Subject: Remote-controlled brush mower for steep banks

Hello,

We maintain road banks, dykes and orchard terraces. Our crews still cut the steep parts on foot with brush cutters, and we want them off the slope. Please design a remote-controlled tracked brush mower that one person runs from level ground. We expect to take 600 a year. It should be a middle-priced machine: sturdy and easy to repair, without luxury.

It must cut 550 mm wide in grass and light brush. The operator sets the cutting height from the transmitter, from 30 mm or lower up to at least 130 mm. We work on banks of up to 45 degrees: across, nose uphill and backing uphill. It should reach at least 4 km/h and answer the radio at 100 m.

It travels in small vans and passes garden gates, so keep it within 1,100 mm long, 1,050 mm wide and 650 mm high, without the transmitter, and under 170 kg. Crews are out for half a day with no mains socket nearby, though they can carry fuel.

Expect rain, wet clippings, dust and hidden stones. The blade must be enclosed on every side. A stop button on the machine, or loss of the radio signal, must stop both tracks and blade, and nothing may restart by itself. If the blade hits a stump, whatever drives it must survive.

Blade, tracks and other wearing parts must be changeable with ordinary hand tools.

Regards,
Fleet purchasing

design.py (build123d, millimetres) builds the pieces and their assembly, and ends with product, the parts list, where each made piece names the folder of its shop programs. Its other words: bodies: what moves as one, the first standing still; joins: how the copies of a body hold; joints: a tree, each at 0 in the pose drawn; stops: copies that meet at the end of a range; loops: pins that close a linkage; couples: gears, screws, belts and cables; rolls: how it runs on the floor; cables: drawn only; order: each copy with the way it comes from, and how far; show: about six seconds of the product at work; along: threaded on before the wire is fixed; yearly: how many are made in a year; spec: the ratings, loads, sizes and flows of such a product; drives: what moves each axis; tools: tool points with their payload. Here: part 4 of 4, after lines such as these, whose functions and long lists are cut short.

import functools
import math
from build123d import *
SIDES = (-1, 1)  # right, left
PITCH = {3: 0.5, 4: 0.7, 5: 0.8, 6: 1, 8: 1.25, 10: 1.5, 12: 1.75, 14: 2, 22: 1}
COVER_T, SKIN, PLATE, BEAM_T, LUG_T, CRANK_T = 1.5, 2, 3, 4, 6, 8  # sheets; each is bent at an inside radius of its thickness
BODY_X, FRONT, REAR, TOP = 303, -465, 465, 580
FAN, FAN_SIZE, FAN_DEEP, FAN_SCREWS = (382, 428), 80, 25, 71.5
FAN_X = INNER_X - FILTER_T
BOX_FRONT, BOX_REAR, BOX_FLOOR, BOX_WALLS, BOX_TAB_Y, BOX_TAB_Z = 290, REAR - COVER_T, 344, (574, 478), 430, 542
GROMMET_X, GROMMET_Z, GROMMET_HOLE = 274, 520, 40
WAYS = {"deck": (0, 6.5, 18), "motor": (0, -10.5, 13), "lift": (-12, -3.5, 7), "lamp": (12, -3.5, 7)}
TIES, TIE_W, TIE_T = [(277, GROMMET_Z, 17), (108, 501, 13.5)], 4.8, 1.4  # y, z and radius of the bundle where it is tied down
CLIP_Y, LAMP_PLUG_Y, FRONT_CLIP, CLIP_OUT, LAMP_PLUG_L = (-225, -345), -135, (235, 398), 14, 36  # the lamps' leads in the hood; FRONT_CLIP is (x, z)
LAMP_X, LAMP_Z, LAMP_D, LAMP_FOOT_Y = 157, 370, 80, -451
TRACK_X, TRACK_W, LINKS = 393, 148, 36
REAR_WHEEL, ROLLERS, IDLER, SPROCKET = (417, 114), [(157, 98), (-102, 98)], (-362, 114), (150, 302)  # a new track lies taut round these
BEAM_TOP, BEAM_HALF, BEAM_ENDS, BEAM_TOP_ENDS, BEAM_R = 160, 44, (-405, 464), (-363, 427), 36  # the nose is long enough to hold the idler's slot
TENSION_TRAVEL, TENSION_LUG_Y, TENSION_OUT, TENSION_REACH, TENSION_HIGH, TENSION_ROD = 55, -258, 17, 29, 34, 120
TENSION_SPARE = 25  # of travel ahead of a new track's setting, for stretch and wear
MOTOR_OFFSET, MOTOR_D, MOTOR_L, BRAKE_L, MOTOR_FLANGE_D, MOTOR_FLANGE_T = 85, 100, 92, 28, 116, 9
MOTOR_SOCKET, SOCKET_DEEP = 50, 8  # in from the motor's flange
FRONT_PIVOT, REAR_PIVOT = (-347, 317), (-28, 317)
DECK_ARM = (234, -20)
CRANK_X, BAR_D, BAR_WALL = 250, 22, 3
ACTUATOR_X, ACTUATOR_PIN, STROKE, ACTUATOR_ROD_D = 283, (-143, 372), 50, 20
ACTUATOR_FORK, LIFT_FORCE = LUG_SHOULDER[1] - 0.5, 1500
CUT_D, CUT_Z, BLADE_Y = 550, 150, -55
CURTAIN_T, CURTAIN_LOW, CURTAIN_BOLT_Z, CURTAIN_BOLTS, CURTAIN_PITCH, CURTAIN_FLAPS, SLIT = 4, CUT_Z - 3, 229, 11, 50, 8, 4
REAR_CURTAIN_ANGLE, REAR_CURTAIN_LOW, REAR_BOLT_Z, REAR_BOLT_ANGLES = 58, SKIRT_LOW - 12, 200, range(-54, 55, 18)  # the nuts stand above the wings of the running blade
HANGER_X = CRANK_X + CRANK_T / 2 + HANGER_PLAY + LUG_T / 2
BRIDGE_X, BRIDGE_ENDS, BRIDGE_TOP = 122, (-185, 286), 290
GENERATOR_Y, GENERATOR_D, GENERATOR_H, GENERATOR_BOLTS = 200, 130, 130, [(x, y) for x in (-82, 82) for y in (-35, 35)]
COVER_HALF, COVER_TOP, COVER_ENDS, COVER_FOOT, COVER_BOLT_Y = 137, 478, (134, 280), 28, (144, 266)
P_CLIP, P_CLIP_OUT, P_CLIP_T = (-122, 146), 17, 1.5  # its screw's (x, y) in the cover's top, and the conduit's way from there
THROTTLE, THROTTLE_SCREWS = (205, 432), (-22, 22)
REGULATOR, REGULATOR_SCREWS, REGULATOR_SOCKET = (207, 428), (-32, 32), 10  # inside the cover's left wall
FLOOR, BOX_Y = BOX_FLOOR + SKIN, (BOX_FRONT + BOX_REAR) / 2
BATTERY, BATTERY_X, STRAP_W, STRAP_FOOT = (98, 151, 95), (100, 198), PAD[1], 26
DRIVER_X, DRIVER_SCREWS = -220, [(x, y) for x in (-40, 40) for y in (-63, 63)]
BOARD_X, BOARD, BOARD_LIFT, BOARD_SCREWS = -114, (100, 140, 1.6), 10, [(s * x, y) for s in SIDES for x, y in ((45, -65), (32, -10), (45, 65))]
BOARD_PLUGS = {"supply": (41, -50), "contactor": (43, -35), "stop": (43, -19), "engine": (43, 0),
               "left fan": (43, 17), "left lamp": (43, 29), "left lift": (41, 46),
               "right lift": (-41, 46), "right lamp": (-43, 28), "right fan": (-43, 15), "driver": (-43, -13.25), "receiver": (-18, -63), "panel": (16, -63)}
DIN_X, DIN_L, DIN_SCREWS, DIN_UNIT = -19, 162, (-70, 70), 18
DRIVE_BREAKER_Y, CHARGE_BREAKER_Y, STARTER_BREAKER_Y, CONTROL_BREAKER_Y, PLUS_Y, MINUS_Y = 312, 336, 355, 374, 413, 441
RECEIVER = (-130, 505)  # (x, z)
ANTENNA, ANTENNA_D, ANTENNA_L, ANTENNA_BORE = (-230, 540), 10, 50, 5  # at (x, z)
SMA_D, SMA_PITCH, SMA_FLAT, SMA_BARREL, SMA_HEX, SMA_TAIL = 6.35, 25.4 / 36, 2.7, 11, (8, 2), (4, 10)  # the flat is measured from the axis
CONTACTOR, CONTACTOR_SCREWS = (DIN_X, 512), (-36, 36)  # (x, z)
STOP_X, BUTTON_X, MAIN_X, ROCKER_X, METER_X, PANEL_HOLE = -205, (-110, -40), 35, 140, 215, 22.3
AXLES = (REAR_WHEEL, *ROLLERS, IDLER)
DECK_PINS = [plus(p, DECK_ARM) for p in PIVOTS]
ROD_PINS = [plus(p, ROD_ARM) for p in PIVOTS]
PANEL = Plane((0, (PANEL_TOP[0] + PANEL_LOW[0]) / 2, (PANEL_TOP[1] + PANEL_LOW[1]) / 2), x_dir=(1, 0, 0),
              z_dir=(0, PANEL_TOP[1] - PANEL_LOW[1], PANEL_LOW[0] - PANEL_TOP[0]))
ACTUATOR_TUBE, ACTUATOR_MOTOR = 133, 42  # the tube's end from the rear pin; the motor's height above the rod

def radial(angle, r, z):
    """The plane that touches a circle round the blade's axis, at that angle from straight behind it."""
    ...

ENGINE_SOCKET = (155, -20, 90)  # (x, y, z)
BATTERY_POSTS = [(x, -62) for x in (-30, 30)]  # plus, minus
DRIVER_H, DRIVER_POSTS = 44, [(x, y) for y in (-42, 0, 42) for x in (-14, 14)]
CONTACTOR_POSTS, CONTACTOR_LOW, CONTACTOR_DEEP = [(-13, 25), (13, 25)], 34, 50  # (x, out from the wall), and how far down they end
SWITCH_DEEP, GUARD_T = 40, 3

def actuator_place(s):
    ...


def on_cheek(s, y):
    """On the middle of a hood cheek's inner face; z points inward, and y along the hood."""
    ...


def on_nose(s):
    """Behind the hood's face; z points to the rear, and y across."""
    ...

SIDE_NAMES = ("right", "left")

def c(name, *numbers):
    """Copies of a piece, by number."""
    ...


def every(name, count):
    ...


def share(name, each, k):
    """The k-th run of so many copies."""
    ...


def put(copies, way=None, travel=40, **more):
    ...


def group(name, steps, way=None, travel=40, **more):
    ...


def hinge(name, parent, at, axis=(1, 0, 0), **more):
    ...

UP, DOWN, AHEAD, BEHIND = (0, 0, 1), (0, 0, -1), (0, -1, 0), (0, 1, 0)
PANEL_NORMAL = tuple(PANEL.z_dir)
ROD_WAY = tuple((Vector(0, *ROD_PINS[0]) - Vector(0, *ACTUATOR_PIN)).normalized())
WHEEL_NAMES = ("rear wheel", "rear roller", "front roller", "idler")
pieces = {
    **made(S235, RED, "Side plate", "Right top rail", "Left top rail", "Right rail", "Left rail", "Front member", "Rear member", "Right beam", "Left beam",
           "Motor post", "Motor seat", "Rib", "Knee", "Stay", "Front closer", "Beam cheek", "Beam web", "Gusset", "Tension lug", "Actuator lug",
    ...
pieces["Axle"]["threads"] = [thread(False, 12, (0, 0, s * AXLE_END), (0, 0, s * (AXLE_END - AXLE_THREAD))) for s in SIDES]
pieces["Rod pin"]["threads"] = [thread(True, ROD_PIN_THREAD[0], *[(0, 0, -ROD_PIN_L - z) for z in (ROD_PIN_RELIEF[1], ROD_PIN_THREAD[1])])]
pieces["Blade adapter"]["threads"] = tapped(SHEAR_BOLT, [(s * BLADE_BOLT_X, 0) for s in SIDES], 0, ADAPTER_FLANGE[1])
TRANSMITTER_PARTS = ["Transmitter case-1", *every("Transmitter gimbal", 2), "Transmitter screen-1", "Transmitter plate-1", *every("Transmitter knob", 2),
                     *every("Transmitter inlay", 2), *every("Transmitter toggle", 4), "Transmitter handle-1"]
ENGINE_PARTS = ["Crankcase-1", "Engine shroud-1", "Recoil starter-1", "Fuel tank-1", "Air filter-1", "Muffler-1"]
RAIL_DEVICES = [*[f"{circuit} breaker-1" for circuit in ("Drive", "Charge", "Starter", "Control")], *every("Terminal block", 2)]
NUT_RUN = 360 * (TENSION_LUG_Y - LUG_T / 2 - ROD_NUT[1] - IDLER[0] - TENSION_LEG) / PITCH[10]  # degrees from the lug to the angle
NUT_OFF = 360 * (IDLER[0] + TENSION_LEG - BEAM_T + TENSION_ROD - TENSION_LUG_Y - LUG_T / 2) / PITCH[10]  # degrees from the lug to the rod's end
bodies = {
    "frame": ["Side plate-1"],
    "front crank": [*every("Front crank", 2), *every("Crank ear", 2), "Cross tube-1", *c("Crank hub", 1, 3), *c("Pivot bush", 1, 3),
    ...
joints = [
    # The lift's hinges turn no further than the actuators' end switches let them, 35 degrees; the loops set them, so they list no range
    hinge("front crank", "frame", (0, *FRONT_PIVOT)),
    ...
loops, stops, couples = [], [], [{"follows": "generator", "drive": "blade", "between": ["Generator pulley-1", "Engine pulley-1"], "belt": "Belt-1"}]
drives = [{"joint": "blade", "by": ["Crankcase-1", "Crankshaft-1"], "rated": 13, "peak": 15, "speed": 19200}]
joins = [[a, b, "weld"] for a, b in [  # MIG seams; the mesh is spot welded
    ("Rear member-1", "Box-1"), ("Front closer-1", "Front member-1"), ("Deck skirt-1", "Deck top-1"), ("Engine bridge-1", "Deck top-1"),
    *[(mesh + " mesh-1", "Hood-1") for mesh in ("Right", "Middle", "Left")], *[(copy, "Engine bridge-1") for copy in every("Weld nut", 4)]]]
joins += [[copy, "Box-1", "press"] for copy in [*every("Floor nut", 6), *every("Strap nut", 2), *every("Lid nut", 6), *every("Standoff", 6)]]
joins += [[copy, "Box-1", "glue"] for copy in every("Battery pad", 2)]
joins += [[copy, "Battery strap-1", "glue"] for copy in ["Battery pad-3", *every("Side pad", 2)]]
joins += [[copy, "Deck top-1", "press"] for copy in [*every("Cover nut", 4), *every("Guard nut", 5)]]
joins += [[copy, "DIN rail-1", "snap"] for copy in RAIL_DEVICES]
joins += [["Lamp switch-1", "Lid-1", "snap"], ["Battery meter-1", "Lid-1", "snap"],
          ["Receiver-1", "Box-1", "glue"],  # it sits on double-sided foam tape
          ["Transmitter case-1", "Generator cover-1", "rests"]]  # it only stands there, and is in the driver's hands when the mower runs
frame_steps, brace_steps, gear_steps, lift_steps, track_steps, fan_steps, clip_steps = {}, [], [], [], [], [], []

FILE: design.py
for k, (s, side) in enumerate(zip(SIDES, SIDE_NAMES)):
    n, outward, inward = k + 1, (s, 0, 0), (-s, 0, 0)
    plate, lip, angle, beam = f"Side plate-{n}", *(f"{side.title()} {part}-1" for part in ("top rail", "rail", "beam"))
    wheels = [f"Wheel-{2 * k + 1}", *share("Roller", 2, k), f"Wheel-{2 * k + 2}"]
    front_hub, rear_hub = share("Crank hub", 2, k)
    front_fork, rear_fork = share("Fork head", 2, k)

    # Frame
    lugs, ribs, shelves, pins = (share(part, 2, k) for part in ("Tension lug", "Rib", "Cable shelf", "Hood pin"))
    gussets, webs = (share(part, 3, k) for part in ("Gusset", "Beam web"))
    channel, seat, bracket, upright, ledge = (f"{part}-{n}" for part in ("Motor post", "Motor seat", "Knee", "Stay", "Lid ledge"))
    joins += [[a, b, "weld"] for a, b in [
        *[(part, plate) for part in (lip, angle, beam, "Front member-1", "Front closer-1", "Rear member-1", "Box-1", channel, bracket, upright, ledge,
                                     *gussets, *ribs, *shelves, *pins)],
        *[(angle, part) for part in ("Front member-1", "Front closer-1", channel, *ribs)], (seat, channel),
        *[(bracket, part) for part in (channel, upright, "Box-1")],
        *[(part, beam) for part in (f"Beam cheek-{n}", lugs[0], *gussets, *webs)], *[(web, f"Beam cheek-{n}") for web in webs],
        (lugs[1], f"Beam cheek-{n}"), (f"Actuator lug-{n}", angle), (f"Hood cheek-{n}", "Hood-1"), (f"Hanger-{n}", "Deck top-1"),
        *zip(share("Tension rod", 2, k), share("Tension angle", 2, k)), (front_hub, f"Front crank-{n}"), (rear_hub, f"Rear crank-{n}"),
        (f"Front crank-{n}", "Cross tube-1"), (f"Crank ear-{n}", "Cross tube-1")]]
    joins += [[copy, f"Hood cheek-{n}", "press"] for copy in share("Hood nut", 5, k)]
    *cheek_clips, nose_clip = share("Lead clip", 3, k)
    joins += [[copy, f"Hood cheek-{n}", "glue"] for copy in (f"Lamp plug-{n}", *cheek_clips)]
    joins += [[nose_clip, "Hood-1", "glue"], [f"Lid seal-{n}", ledge, "glue"], [f"Cable tie-{n}", shelves[0], "tie"], [f"Conduit tie-{n}", shelves[1], "tie"]]
    clip_steps += [put([f"Lamp plug-{n}", *cheek_clips], inward, 15), put(nose_clip, BEHIND, 15)]
    fan_steps += [*[put(f"{part}-{n}", path=[[-s * 16, 0, 0], [0, 0, 200]]) for part in ("Fan filter", "Fan")],
                  put(share("Fan screw", 4, k), outward), put(share("Fan nut", 4, k), inward, 10)]
    frame_steps[s] = [*group(f"{side} side", [put(plate), put([lip, angle, ledge, *shelves, *pins], inward), put(f"Actuator lug-{n}", UP),
                                              put([channel, *ribs], inward), put(seat, inward)], outward),
                      *group(f"{side} beam", [put(beam), put(webs, DOWN), put(f"Beam cheek-{n}", DOWN), put(lugs[0], outward), put(lugs[1], inward)], outward),
                      put(gussets, outward, 100)]
    brace_steps += [put(bracket, inward, 100), put(upright, inward, 100)]

    # Running gear
    bodies[f"{side} sprocket"] = [f"{part}-{n}" for part in ("Output shaft", "Sprocket key", "Sprocket", "Sprocket washer", "Sprocket nut")]
    joints.append(hinge(f"{side} sprocket", "frame", (s * TRACK_X, *SPROCKET)))
    drives.append({"joint": f"{side} sprocket", "by": [f"Gear case-{n}", f"Output shaft-{n}"], "rated": 60, "peak": 120, "speed": 720, "brake": True})
    for j, (name, p, body) in enumerate(zip(WHEEL_NAMES, AXLES, wheels)):
        inner, outer, spacers, bolts = (share(part, 2, 4 * k + j) for part in ("Bearing inner ring", "Bearing outer ring", "Axle spacer", "Axle bolt"))
        bodies[f"{side} {name}"] = [body, *outer]
        if p == IDLER:
            slide, rods = f"{side} tensioner", share("Tension rod", 2, k)
            bodies[slide] = [f"Axle-{4 * n}", *inner, *spacers, *bolts, *rods, *share("Tension angle", 2, k)]
            front_nuts, rear_nuts = (share("Tension nut", 4, k)[first::2] for first in (0, 1))
            nut_joints, lock_joints = ([f"{side} {where} {job} nut" for where in ("outer", "inner")] for job in ("tension", "lock"))
            run_clear = {**dict.fromkeys(nut_joints, 360 * TENSION_TRAVEL / PITCH[10]), **dict.fromkeys(lock_joints, 360 * TENSION_SPARE / PITCH[10])}
            joints.append({"name": slide, "type": "slide", "on": "frame", "moves": slide, "at": [s * TRACK_X, *p],
                           "axis": list(BEHIND), "range": [-TENSION_SPARE, TENSION_TRAVEL], "after": run_clear, "holds_by": [front_nuts[0], lugs[0]]})
            stops += [{"joint": slide, "at": end, "between": [bolts[0], beam]} for end in (-TENSION_SPARE, TENSION_TRAVEL)]
            for m, (bracket, way) in enumerate(zip(share("Tension angle", 2, k), (1, -1))):
                turning, locking = nut_joints[m], lock_joints[m]
                bodies[turning], bodies[locking] = [front_nuts[m]], [rear_nuts[m]]
                on_rod = {"type": "screw", "on": slide, "pitch": PITCH[10], "at": [s * (TRACK_X + way * (BEAM_HALF + TENSION_OUT)), TENSION_LUG_Y, p[1]]}
                joints += [{"name": turning, "moves": turning, "axis": list(AHEAD), "range": [0, NUT_RUN], **on_rod},
                           {"name": locking, "moves": locking, "axis": list(BEHIND), "range": [0, NUT_OFF], "comes_out": True, **on_rod}]
                stops.append({"joint": turning, "at": NUT_RUN, "between": [front_nuts[m], bracket]})
        joints.append(hinge(f"{side} {name}", f"{side} tensioner" if p == IDLER else "frame", (s * TRACK_X, *p)))
        couples.append({"follows": f"{side} {name}", "drive": f"{side} sprocket", "between": [body, f"Sprocket-{n}"], "belt": f"Track-{n}"})
        joins += [[copy, body, "press"] for copy in outer]
        gear_steps += group(f"{side} {name}", [put(body), put([inner[0], outer[0]], outward),
                                               put(f"Axle-{4 * k + j + 1}", inward, 80), put([inner[1], outer[1]], inward),
                                               put(spacers[0], outward), put(spacers[1], inward)], DOWN, 160)
        if p == IDLER:
            for m, (bracket, rod) in enumerate(zip(share("Tension angle", 2, k), share("Tension rod", 2, k))):
                nuts = share("Tension nut", 2, 2 * k + m)
                gear_steps += [*group(f"{side} tension rod {m + 1}", [put(bracket), put(rod, BEHIND), put(nuts[0], BEHIND, 70)], AHEAD, 60),
                               put(nuts[1], BEHIND, 45)]
        gear_steps += [put(bolts[0], outward), put(bolts[1], inward)]
    gear_steps += [put([f"{part}-{n}" for part in ("Gear case", "Drive motor", "Motor brake", "Output shaft")], outward, 160),
                   put(share("Gear case bolt", 4, k), inward),
                   put(f"Sprocket key-{n}", UP), *[put(f"{part}-{n}", outward, 70) for part in ("Sprocket", "Sprocket washer", "Sprocket nut")]]
    track_steps.append(put(f"Track-{n}", in_place="wound"))  # it is endless, and is levered on with the idler run back

    # Lift
    bodies[f"{side} rear crank"] = [f"Rear crank-{n}", rear_hub, *[f"{part}-{2 * n}" for part in ("Pivot bush", "Deck pin", "Deck clip")]]
    bodies[f"{side} tie rod"] = [f"Tie rod-{n}", front_fork, rear_fork, *share("Tie rod nut", 2, k), f"Fork pin-{n}", f"Fork clip-{n}"]
    # The lug bolt's nut draws up on its shoulder, and leaves the actuator free to swing
    bodies[f"{side} actuator"], bodies[f"{side} lift"] = [f"Actuator body-{n}", f"Lug bolt-{n}", f"Lug nut-{n}"], [f"Actuator rod-{n}"]
    joints += [hinge(f"{side} rear crank", "frame", (s * CRANK_X, *REAR_PIVOT)), hinge(f"{side} tie rod", "front crank", (s * CRANK_X, *ROD_PINS[0])),
               hinge(f"{side} actuator", "frame", (s * ACTUATOR_X, *ACTUATOR_PIN)),
               {"name": f"{side} lift", "type": "slide", "on": f"{side} actuator", "moves": f"{side} lift", "at": [s * ACTUATOR_X, *ROD_PINS[0]],
                "axis": list(ROD_WAY), "range": [-STROKE, 0]}]
    loops += [{"between": pair, "at": [s * x, *p], "axis": [1, 0, 0]} for pair, x, p in (
        ([f"{side} lift", "front crank"], ACTUATOR_X, ROD_PINS[0]), ([f"{side} tie rod", f"{side} rear crank"], CRANK_X, ROD_PINS[1]),
        (["deck", f"{side} rear crank"], HANGER_X, DECK_PINS[1]))]
    drives.append({"joint": f"{side} lift", "by": [f"Actuator body-{n}", f"Actuator rod-{n}"], "rated": LIFT_FORCE, "peak": 2000, "speed": 6, "brake": True})
    joins += [[lining, hub, "press"] for lining, hub in zip(share("Pivot bush", 2, k), (front_hub, rear_hub))]
    joins += [[lining, f"Hanger-{n}", "press"] for lining in share("Deck bush", 2, k)]
    rod_nuts = share("Tie rod nut", 2, k)
    lift_steps += [*group(f"{side} rear crank", [put(f"Rear crank-{n}"), put(rear_hub, outward), put(f"Pivot bush-{2 * n}", inward)], DOWN, 420),
                   put(share("Pivot washer", 2, k), DOWN), put(share("Pivot pin", 2, k), outward, 80), put(share("Pivot clip", 2, k), DOWN),
                   *group(f"{side} tie rod", [put(f"Tie rod-{n}"), put(rod_nuts[0], AHEAD),
                                              put(rod_nuts[1], BEHIND), put(front_fork, AHEAD), put(rear_fork, BEHIND)],
                          path=[[0, 20, 0], [0, 0, 60]]),
                   put(f"Fork pin-{n}", inward), put(f"Fork clip-{n}", UP),
                   put([f"Actuator body-{n}", f"Actuator rod-{n}"], UP, 30), put(f"Lug bolt-{n}", outward), put(f"Lug nut-{n}", inward),
                   put(f"Rod spacer-{n}", UP), put(f"Rod pin-{n}", outward, 90), put(f"Rod washer-{n}", inward), put(f"Rod nut-{n}", inward)]

RIGHT, LEFT = (-1, 0, 0), (1, 0, 0)
# The weldments (frame, cranks, deck, hood) are coated before anything but their clinch nuts goes on
order = [
    put("Box-1"), put([*every("Floor nut", 6), *every("Strap nut", 2), *every("Standoff", 6)], DOWN),
    put(c("Lid nut", 1, 2, 3), BEHIND, 15), put(c("Lid nut", 4, 5, 6), AHEAD, 15),
    put("Rear member-1", DOWN), *frame_steps[-1], *group("front tube", [put("Front member-1"), put("Front closer-1", DOWN)], LEFT),
    *frame_steps[1], *brace_steps,
    put(every("Battery pad", 2), UP, 250), put("Battery-1", UP, 250), put("Battery-2", UP, 250),
    *group("strap", [put("Battery strap-1"), put(["Battery pad-3", *every("Side pad", 2)], BEHIND, 70)], UP, 250), put(every("Strap bolt", 2), UP),
    put(["Motor driver-1", "DIN rail-1", "Control board-1"], UP, 250), put([*every("Driver screw", 4), *every("Rail screw", 2), *every("Board screw", 6)], UP),
    put(RAIL_DEVICES, UP, 250), put(["Contactor-1", "Receiver-1"], BEHIND), put(every("Contactor screw", 2), BEHIND), put(every("Contactor nut", 2), AHEAD),
    put(every("Grommet", 2), BEHIND, 15), put("Antenna socket-1", BEHIND, 15), put("Antenna nut-1", AHEAD, 15),
    *gear_steps,
    *group("front crank", [put("Cross tube-1"), *[step for n, way, back in ((1, RIGHT, LEFT), (2, LEFT, RIGHT)) for step in (
        put(f"Front crank-{n}", way, 60), put(f"Crank hub-{2 * n - 1}", way), put(f"Crank ear-{n}", way))],
        put("Pivot bush-1", LEFT), put("Pivot bush-3", RIGHT)], UP, 300),
    *lift_steps,
    *group("deck", [put("Deck top-1"), put(every("Cover nut", 4), DOWN, 15), put(every("Guard nut", 5), UP, 15),
                    *group("bridge", [put("Engine bridge-1"), put(every("Weld nut", 4), DOWN)], UP), put("Deck skirt-1", DOWN), put(every("Hanger", 2), UP),
                    put(share("Deck bush", 2, 0), RIGHT, 15), put(share("Deck bush", 2, 1), LEFT, 15),
                    put("Front curtain-1", AHEAD), put(every("Curtain bolt", CURTAIN_BOLTS), AHEAD),
                    put(every("Curtain nut", CURTAIN_BOLTS), BEHIND),
                    put("Rear curtain-1", BEHIND), *[put(f"Curtain {part}-{CURTAIN_BOLTS + 1 + k}", tuple(radial(a, 1, 0).z_dir * way))
                                                     for k, a in enumerate(REAR_BOLT_ANGLES) for part, way in (("bolt", 1), ("nut", -1))]], DOWN, 320),
    *[step for k, s in enumerate(SIDES) for step in (put(share("Deck pin", 2, k), path=[[-s * 90, 0, 0], [0, 0, 400]]),
                                                     put(f"Deck clip-{2 * k + 1}", path=[[0, 34, 0], [-s * 100, 0, 0], [0, 0, 400]]),
                                                     put(f"Deck clip-{2 * k + 2}", path=[[0, 50, 0], [-s * 70, 0, 0], [0, 0, 400]]))],
    *group("engine", [put([*ENGINE_PARTS, "Crankshaft-1"]), put("Crankshaft key-1", LEFT), put("Engine pulley-1", DOWN, 80)], UP, 400),
    put(every("Engine bolt", 3), DOWN, 80),
    *group("generator", [put(["Generator-1", "Generator shaft-1"]), put("Generator key-1", LEFT),
                         *[put(f"{part}-1", DOWN) for part in ("Generator pulley", "Pulley washer", "Pulley bolt")]], UP, 350),
    put("Belt-1", in_place="wound"),  # it is endless, and is looped on through the hatch with the generator slid forward
    put(every("Generator bolt", 4), UP), put("Belt guard-1", path=[[0, 0, -30], [0, -10, 0], [0, 0, -90]]), put(every("Guard bolt", 5), DOWN),
    *[put(f"{part}-1", DOWN, 120) for part in ("Blade adapter", "Blade")], put(every("Blade bolt", 2), DOWN),
    put("Blade washer-1", DOWN), put("Crankshaft bolt-1", DOWN, 90),
    *group("cover", [put("Generator cover-1"), put(["Throttle body-1", "Throttle lever-1"], RIGHT), put(every("Throttle screw", 2), LEFT),
                     put("Regulator-1", RIGHT), put(every("Regulator screw", 2), LEFT),
                     put("P-clip-1", DOWN), put("Clip screw-1", UP), put("Clip nut-1", DOWN)], UP, 350),
    put(every("Cover bolt", 4), UP, 400),
    *track_steps, *fan_steps, put("Antenna-1", AHEAD, 15),
    put([*every("Cable tie", 2), *every("Conduit tie", 2)], in_place="tied"), put(every("Lid seal", 2), UP),
    *group("lid", [put("Lid-1"), put("Stop guard-1", PANEL_NORMAL),
                   put(["Stop button-1", *every("Push button", 2), "Main switch-1", "Lamp switch-1", "Battery meter-1"], PANEL_NORMAL, 60),
                   put(every("Panel nut", 4), tuple(-PANEL.z_dir), 45)], UP, 150),
    put(c("Lid screw", 1, 2, 3), AHEAD, 15), put(c("Lid screw", 4, 5, 6), BEHIND, 15),
    *group("hood", [put("Hood-1"), put([f"{mesh} mesh-1" for mesh in ("Right", "Middle", "Left")], (0, 0.6, -0.8), 20),
                    *group("right cheek", [put("Hood cheek-1"), put(share("Hood nut", 5, 0), LEFT, 15)], RIGHT),
                    *group("left cheek", [put("Hood cheek-2"), put(share("Hood nut", 5, 1), RIGHT, 15)], LEFT),
                    put(["Lamp housing-1", "Lamp lens-1"], BEHIND), put(["Lamp housing-2", "Lamp lens-2"], BEHIND), put(every("Lamp bolt", 2), DOWN),
                    *clip_steps], UP, 280),
    put(share("Hood bolt", 5, 0), RIGHT), put(share("Hood bolt", 5, 1), LEFT),
    put(TRANSMITTER_PARTS, UP, 150),
]


def cable(d, colour, *points):
    """Through (x, y, z) on the frame, or (body, x, y, z)."""
    spots = [Vector(*p[-3:]) for p in points]
    ways = [(b - a).normalized() for a, b in zip(spots, spots[1:])]
    return {"d": d, "finish": colour + " rubber", "through": [[p[0] if len(p) > 3 else "frame", list(spot), list((a + b).normalized())]
                                                              for p, spot, a, b in zip(points, spots, ways[:1] + ways, ways + ways[-1:])]}


def rise(p, high):
    """From a terminal straight up."""
    return [p, (p[0], p[1], p[2] + high)]


def plug(name, high=25, shift=0):
    x, y = BOARD_PLUGS[name]
    return rise((BOARD_X + x + shift, BOX_Y + y, BOX_FLOOR + BOARD_LIFT + BOARD[2]), high)


def post(battery, pole):
    """A ring lug lies flat on it."""
    return BATTERY_X[battery] + BATTERY_POSTS[pole][0], BOX_Y + BATTERY_POSTS[pole][1], FLOOR + BATTERY[2] + 10


def driver_post(k):
    return DRIVER_X + DRIVER_POSTS[k][0], BOX_Y + DRIVER_POSTS[k][1], FLOOR + DRIVER_H


def contactor_post(k):
    return CONTACTOR[0] + CONTACTOR_POSTS[k][0], BOX_FRONT + SKIN + CONTACTOR_POSTS[k][1], CONTACTOR[1] - CONTACTOR_LOW


def clamp(y, s, high=50):
    """A terminal of a device on the rail."""
    return DIN_X + s * 31, y, FLOOR + high


def behind_panel(x, deep=SWITCH_DEEP, shift=0):
    return [tuple(PANEL.from_local_coords((x + shift, 0, -deep - more))) for more in (15, 0)]


def arch(d, colour, a, b, top):
    """From one upright terminal over to another."""
    lean = [(p[0] + (q[0] - p[0]) * 0.12, p[1] + (q[1] - p[1]) * 0.12, p[2] + (top - p[2]) * 0.65) for p, q in ((a, b), (b, a))]
    return cable(d, colour, a, lean[0], ((a[0] + b[0]) / 2, (a[1] + b[1]) / 2, top), lean[1], b)


def through_wall(s, way):
    """Through its hole in the grommet, and under the tie before it."""
    x, z, _ = WAYS[way]
    return [(s * (GROMMET_X + x), BOX_FRONT + y, GROMMET_Z + z) for y in (12, 0, -12, -24)]


def under_tie(s, x, z=0):
    y, middle, _ = TIES[1]
    return [(s * (GROMMET_X + x), y + k, middle + z) for k in (12, 0, -12)]


def in_clip(place, *ys):
    return [tuple((place * Pos(0, y, CLIP_OUT)).position) for y in ys]


def on_deck(*points):
    return [("deck", *p) for p in points]


def out_of_box(s):
    """A deck conduit, from its mouth in the box to the last tie."""
    return [(s * 175, 360, 524), (s * 214, 360, 525), (s * 245, 352, 526), (s * 267, 330, 526), *through_wall(s, "deck"), (s * 272, 190, 514), *under_tie(s, -4)]


# Rails:
#   24 V 12 Ah from the two batteries in series to the plus and minus blocks (25 mm2). Each lead that leaves the plus block has its own breaker.
#   Drives: through the 160 A breaker and the 200 A contactor to the motor driver (25 mm2).
#   Charge: the generator feeds the regulator (3 x 6 mm2), which gives up to 55 A through a 63 A breaker (2 x 10 mm2 in the right conduit).
#   It holds the batteries' float voltage, 27.3 V, at which they need no current limit. A breaker that trips parts its load from both supplies.
#   Starter: 60 A through a 63 A breaker (2 x 10 mm2 in the left conduit).
#   Controls: 24 V through the 16 A breaker and the main switch to the control board (2.5 mm2), which makes 5 V 0.5 A for its processor and the receiver.
# Loads and inputs:
#   Track motors (39 A, 80 A peak) and their brakes (0.6 A): motor driver, a lead each with 2 x 6 and 2 x 0.75 mm2. They have no encoders.
#   Lift actuators (2 A each, end switches inside): the board's reversing relays, 2 x 1 mm2 each.
#   Starter solenoid, ignition, fuel solenoid and flywheel brake: the board's start and run relays, 5 x 0.75 mm2 in the left conduit. The brake's
#   coil shares the fuel solenoid's cores. When the run relay drops, it grounds the ignition, shuts the fuel and lets the brake in; a pulled plug
#   or a broken lead shuts the fuel and lets the brake in too.
#   Lamps (0.4 A each): the board's lamp relay. Fans (0.1 A each): the board's 24 V.
#   Stop button: its NC contact feeds a self-holding relay, and that the coils of the contactor and of the lift, start and run relays. So it cuts every
#   drive and lets the brakes fall in, and they stay cut until the reset button is pressed; its NO contact grounds the ignition.
#   Receiver, driver's signals, start and reset buttons, lamp switch and meter: keyed plugs on the board; only plugs with the same pins are alike.
#   Antenna: outside the steel box, on a socket that a coaxial lead joins to the receiver.
# The two conduits are corrugated, 18 outside and 14 in the bore. From the last tie to the deck, the engine's hangs in a loop of 470 and the
# generator's in one of 430; at the lowest cut their ends are 355 and 235 apart. Their cores are drawn on their middle lines
HEAVY, CORE, CONDUIT = 9, 6, WAYS["deck"][2]  # over the insulation: 25 and 10 mm2
ENGINE_PLUG = [(ENGINE_SOCKET[0] + x, BLADE_Y + ENGINE_SOCKET[1], BRIDGE_TOP + ENGINE_SOCKET[2]) for x in (5, -SOCKET_DEEP)]
REGULATOR_PLUG = [(COVER_HALF - COVER_T - 28 + x, REGULATOR[0], REGULATOR[1] + REGULATOR_SOCKET) for x in (-25, SOCKET_DEEP)]
IN_P_CLIP = [(P_CLIP[0] + P_CLIP_OUT, P_CLIP[1] + y, COVER_TOP - COVER_T - P_CLIP_T - CONDUIT / 2) for y in (-12, 0, 12)]
TO_GENERATOR = [*out_of_box(-1), (-268, 49, 482), (-243, 9, 439), (-220, 8, 375), (-166, 38, 354),
                *on_deck((-115, 76, 410), (-106, 104, 453), *IN_P_CLIP, (-80, 204, 455), (-34, 219, 450), *REGULATOR_PLUG)]
TO_ENGINE = [*out_of_box(1), (262, 56, 480), (240, 39, 420), (216, 47, 334), (214, 23, 287), (217, -14, 272), (220, -63, 292),
             *on_deck((196, -85, 355), *ENGINE_PLUG)]
cables = [
    cable(HEAVY, "red", post(0, 1), post(1, 0)),
    cable(HEAVY, "red", post(0, 0), (52, 335, 455), (36, 375, 458), (22, 408, 440), *rise(clamp(PLUS_Y + 7, 1, 40), 18)[::-1]),
    cable(HEAVY, "black", post(1, 1), (222, 345, 458), (180, 400, 462), (90, 438, 460), (30, 447, 446), *rise(clamp(MINUS_Y + 6, 1, 40), 22)[::-1]),
    arch(HEAVY, "red", clamp(PLUS_Y + 8, -1, 40), clamp(DRIVE_BREAKER_Y, -1), 446),
    arch(CORE, "red", clamp(PLUS_Y - 2, -1, 40), clamp(STARTER_BREAKER_Y, -1), 424),
    arch(3, "red", clamp(PLUS_Y - 10, -1, 40), clamp(CONTROL_BREAKER_Y, -1), 410),
    arch(CORE, "red", clamp(PLUS_Y - 8, 1, 40), clamp(CHARGE_BREAKER_Y, 1), 434),
    cable(HEAVY, "red", *rise(clamp(DRIVE_BREAKER_Y, 1), 16), *rise(contactor_post(1), -16)[::-1]),
    cable(HEAVY, "red", contactor_post(0), (-42, 328, 462), (-72, 362, 458), (-140, 408, 457), (-194, 418, 428), driver_post(5)),
    cable(HEAVY, "black", clamp(MINUS_Y + 8, -1, 40), (-60, 449, 416), (-100, 446, 434), (-180, 440, 438), (-224, 428, 422), driver_post(4)),
    cable(CORE, "red", clamp(CHARGE_BREAKER_Y, -1), (-58, 336, 418), (-84, 323, 453), (-108, 344, 500), (-138, 355, 522), *TO_GENERATOR),
    cable(CORE, "black", clamp(MINUS_Y - 1, -1, 40), (-58, 436, 416), (-72, 408, 462), (-86, 368, 508), (-125, 364, 524), *TO_GENERATOR),
    cable(CORE, "red", clamp(STARTER_BREAKER_Y, 1), (18, 354, 416), (36, 350, 436), (39, 335, 471), (82, 354, 514), *TO_ENGINE),
    cable(CORE, "black", clamp(MINUS_Y - 6, 1, 40), (14, 434, 412), (34, 420, 458), (75, 381, 501), (125, 364, 521), *TO_ENGINE),
    cable(5, "blue", *plug("engine", 60), (-62, 376, 455), (-10, 366, 486), (20, 358, 518), (80, 356, 528), *TO_ENGINE),
    cable(3, "red", clamp(CONTROL_BREAKER_Y, 1), (16, 375, 410), (25, 372, 425), (25, 364, 462), *behind_panel(MAIN_X, shift=-4)),
    cable(3, "red", *plug("supply", 40, -2), (-68, 345, 468), (0, 352, 476), *behind_panel(MAIN_X, shift=4)),
    cable(3, "black", *plug("supply", 30, 2), (-64, 360, 402), (-62, 420, 406), clamp(MINUS_Y - 9, -1, 40)),
    cable(4, "blue", *plug("contactor", 80), (-70, 336, 482), (-60, 330, 498), (CONTACTOR[0] - 26, BOX_FRONT + 38, CONTACTOR[1] - 10)),
    cable(2, "grey", *rise((RECEIVER[0], BOX_FRONT + 10, RECEIVER[1] + 23), 8), (-150, 312, 548), (-205, 328, 544),
          *[(ANTENNA[0], BOX_FRONT + SKIN + SMA_TAIL[1] + y, ANTENNA[1]) for y in (12, 0)]),
    cable(5, "black", *plug("receiver", 40), (-131, 306, 450), (RECEIVER[0], BOX_FRONT + 10, RECEIVER[1] - 23)),
    cable(5, "grey", *plug("driver", 30), (-168, 368, 408), (-194, 374, 410), driver_post(3)),
    cable(5, "yellow", *plug("stop", 60), (-110, 352, 462), (-180, 356, 476), *behind_panel(STOP_X)),
    *[cable(3, "blue", *plug("panel", 60, shift), *way, *behind_panel(x, deep)) for shift, x, deep, way in (
        (-6, BUTTON_X[0], SWITCH_DEEP, [(-108, 345, 470)]), (-2, BUTTON_X[1], SWITCH_DEEP, [(-75, 352, 474)]),
        (2, ROCKER_X, 17, [(-70, 346, 480), (0, 356, 484), (90, 366, 490)]), (5, METER_X - 8, 21, [(-70, 346, 486), (0, 352, 490), (160, 360, 492)]),
        (8, METER_X + 8, 21, [(-70, 346, 492), (0, 349, 496), (175, 354, 494)]))],
    cable(3, "red", *plug("right fan", 40), (-200, 394, 462), (-258, 392, 484), (-279, 386, 482), (FAN_DEEP / 2 - FAN_X, FAN[0], FAN[1] + FAN_SIZE / 2)),
    cable(3, "red", *plug("left fan", 90), (0, 400, 478), (200, 402, 488), (272, 388, 488), (FAN_X - FAN_DEEP / 2, FAN[0], FAN[1] + FAN_SIZE / 2)),
    cable(CONDUIT, "black", *TO_GENERATOR),
    cable(CONDUIT, "black", *TO_ENGINE),
    cable(9, "black", *on_deck((46, GENERATOR_Y + 46, 350), (71, 252, 365), (88, 240, 398), (COVER_HALF - COVER_T - 28, REGULATOR[0] + 22, REGULATOR[1] - 14))),
    cable(5, "black", *on_deck((-COVER_HALF - 17, THROTTLE[0] - 52, THROTTLE[1] - 20), (-158, 70, 418), (-112, -80, 418), (-80, -170, 412), (-75, -228, 390))),
]
for s, side, motor_post, inside in ((-1, "right", 0, [(-233, 353, 450), (-261, 340, 497)]),
                                    (1, "left", 1, [(-190, 332, 470), (-125, 326, 548), (0, 322, 556), (150, 328, 545), (246, 335, 508)])):
    to_lift = [(-202, 380, 470), (-256, 345, 510)] if s < 0 else [(-18, 404, 454), (164, 396, 462), (234, 335, 498)]
    to_lamp = [(-220, 384, 498), (-272, 350, 505)] if s < 0 else [(0, 416, 470), (170, 404, 476), (268, 352, 506)]
    plug_at, *clips = (on_cheek(s, y) for y in (LAMP_PLUG_Y, *CLIP_Y))
    cables += [
        cable(WAYS["motor"][2], "black", driver_post(motor_post), *inside, *through_wall(s, "motor"), (s * 266, 205, 494), (s * 256, 162, 466),
              *rise((s * (BODY_X - MOTOR_SOCKET), SPROCKET[0], SPROCKET[1] + MOTOR_OFFSET + MOTOR_D / 2 - SOCKET_DEEP), 10)[::-1]),
        cable(WAYS["lift"][2], "black", *plug(f"{side} lift", 60), *to_lift, *through_wall(s, "lift"), (s * 260, 215, 508), (s * 281, 165, 494),
              *under_tie(s, 8.5, -4.5), (s * 285, -20, 494), (s * 284, -115, 490),
              *[(f"{side} actuator", *(actuator_place(s) * Pos(ACTUATOR_MOTOR + 20 + x, 0, 23)).position) for x in (24, 4, -SOCKET_DEEP)]),
        cable(WAYS["lamp"][2], "black", *plug(f"{side} lamp", 70), *to_lamp, *through_wall(s, "lamp"),
              (s * 287, 190, 510), *under_tie(s, 8.5, 4.5), (s * 284, -35, 510), (s * 283, -82, 545), *in_clip(plug_at, LAMP_PLUG_L / 2 + 6, LAMP_PLUG_L / 2)),
        cable(WAYS["lamp"][2], "black", *in_clip(plug_at, -LAMP_PLUG_L / 2), *[p for clip in clips for p in in_clip(clip, 10, 0, -10)],
              (s * 279, -412, 458), (s * 270, -442, 420), *in_clip(on_nose(s), 12 * s, 0, -12 * s), (s * 196, -436, 392),
              (s * (LAMP_X + 17), FRONT + 35, LAMP_Z + 10)),
    ]

product = {
    "name": "Radio-controlled tracked brush mower",
    "yearly": 600,
    "pieces": pieces, "bodies": bodies, "joins": joins, "joints": joints, "stops": stops, "loops": loops,
    "couples": couples, "drives": drives, "cables": cables, "order": order,
    "rolls": {"along": list(AHEAD), "wheels": [["right rear wheel", "Wheel-1"], ["left rear wheel", "Wheel-3"]], "driven_by": "right rear wheel"},
    "tools": [{"on": "Blade-1", "at": [0, BLADE_Y, CUT_Z], "payload_kg": 0}],
    "show": [{"move": {"right lift": -STROKE, "blade": 1080}, "seconds": 2},
             {"move": {"right sprocket": 360, "left sprocket": 360, "blade": 2880}, "seconds": 2.5, "steady": True},
             {"move": {"right lift": 0, "blade": 3600}, "seconds": 1.5}],
    "spec": {"size": [934, 1010, None], "grams": 163000, "volts": 24,
             "loads": [{"joint": "right sprocket", "newton_metres": 120}, {"joint": "blade", "newton_metres": 15}],
             "work": [{"drive": "right lift", "by": "motor", "out": "front crank", "travel": 34, "newtons": 100 * DECK_ARM[0], "rated": 2 * LIFT_FORCE}]},
}
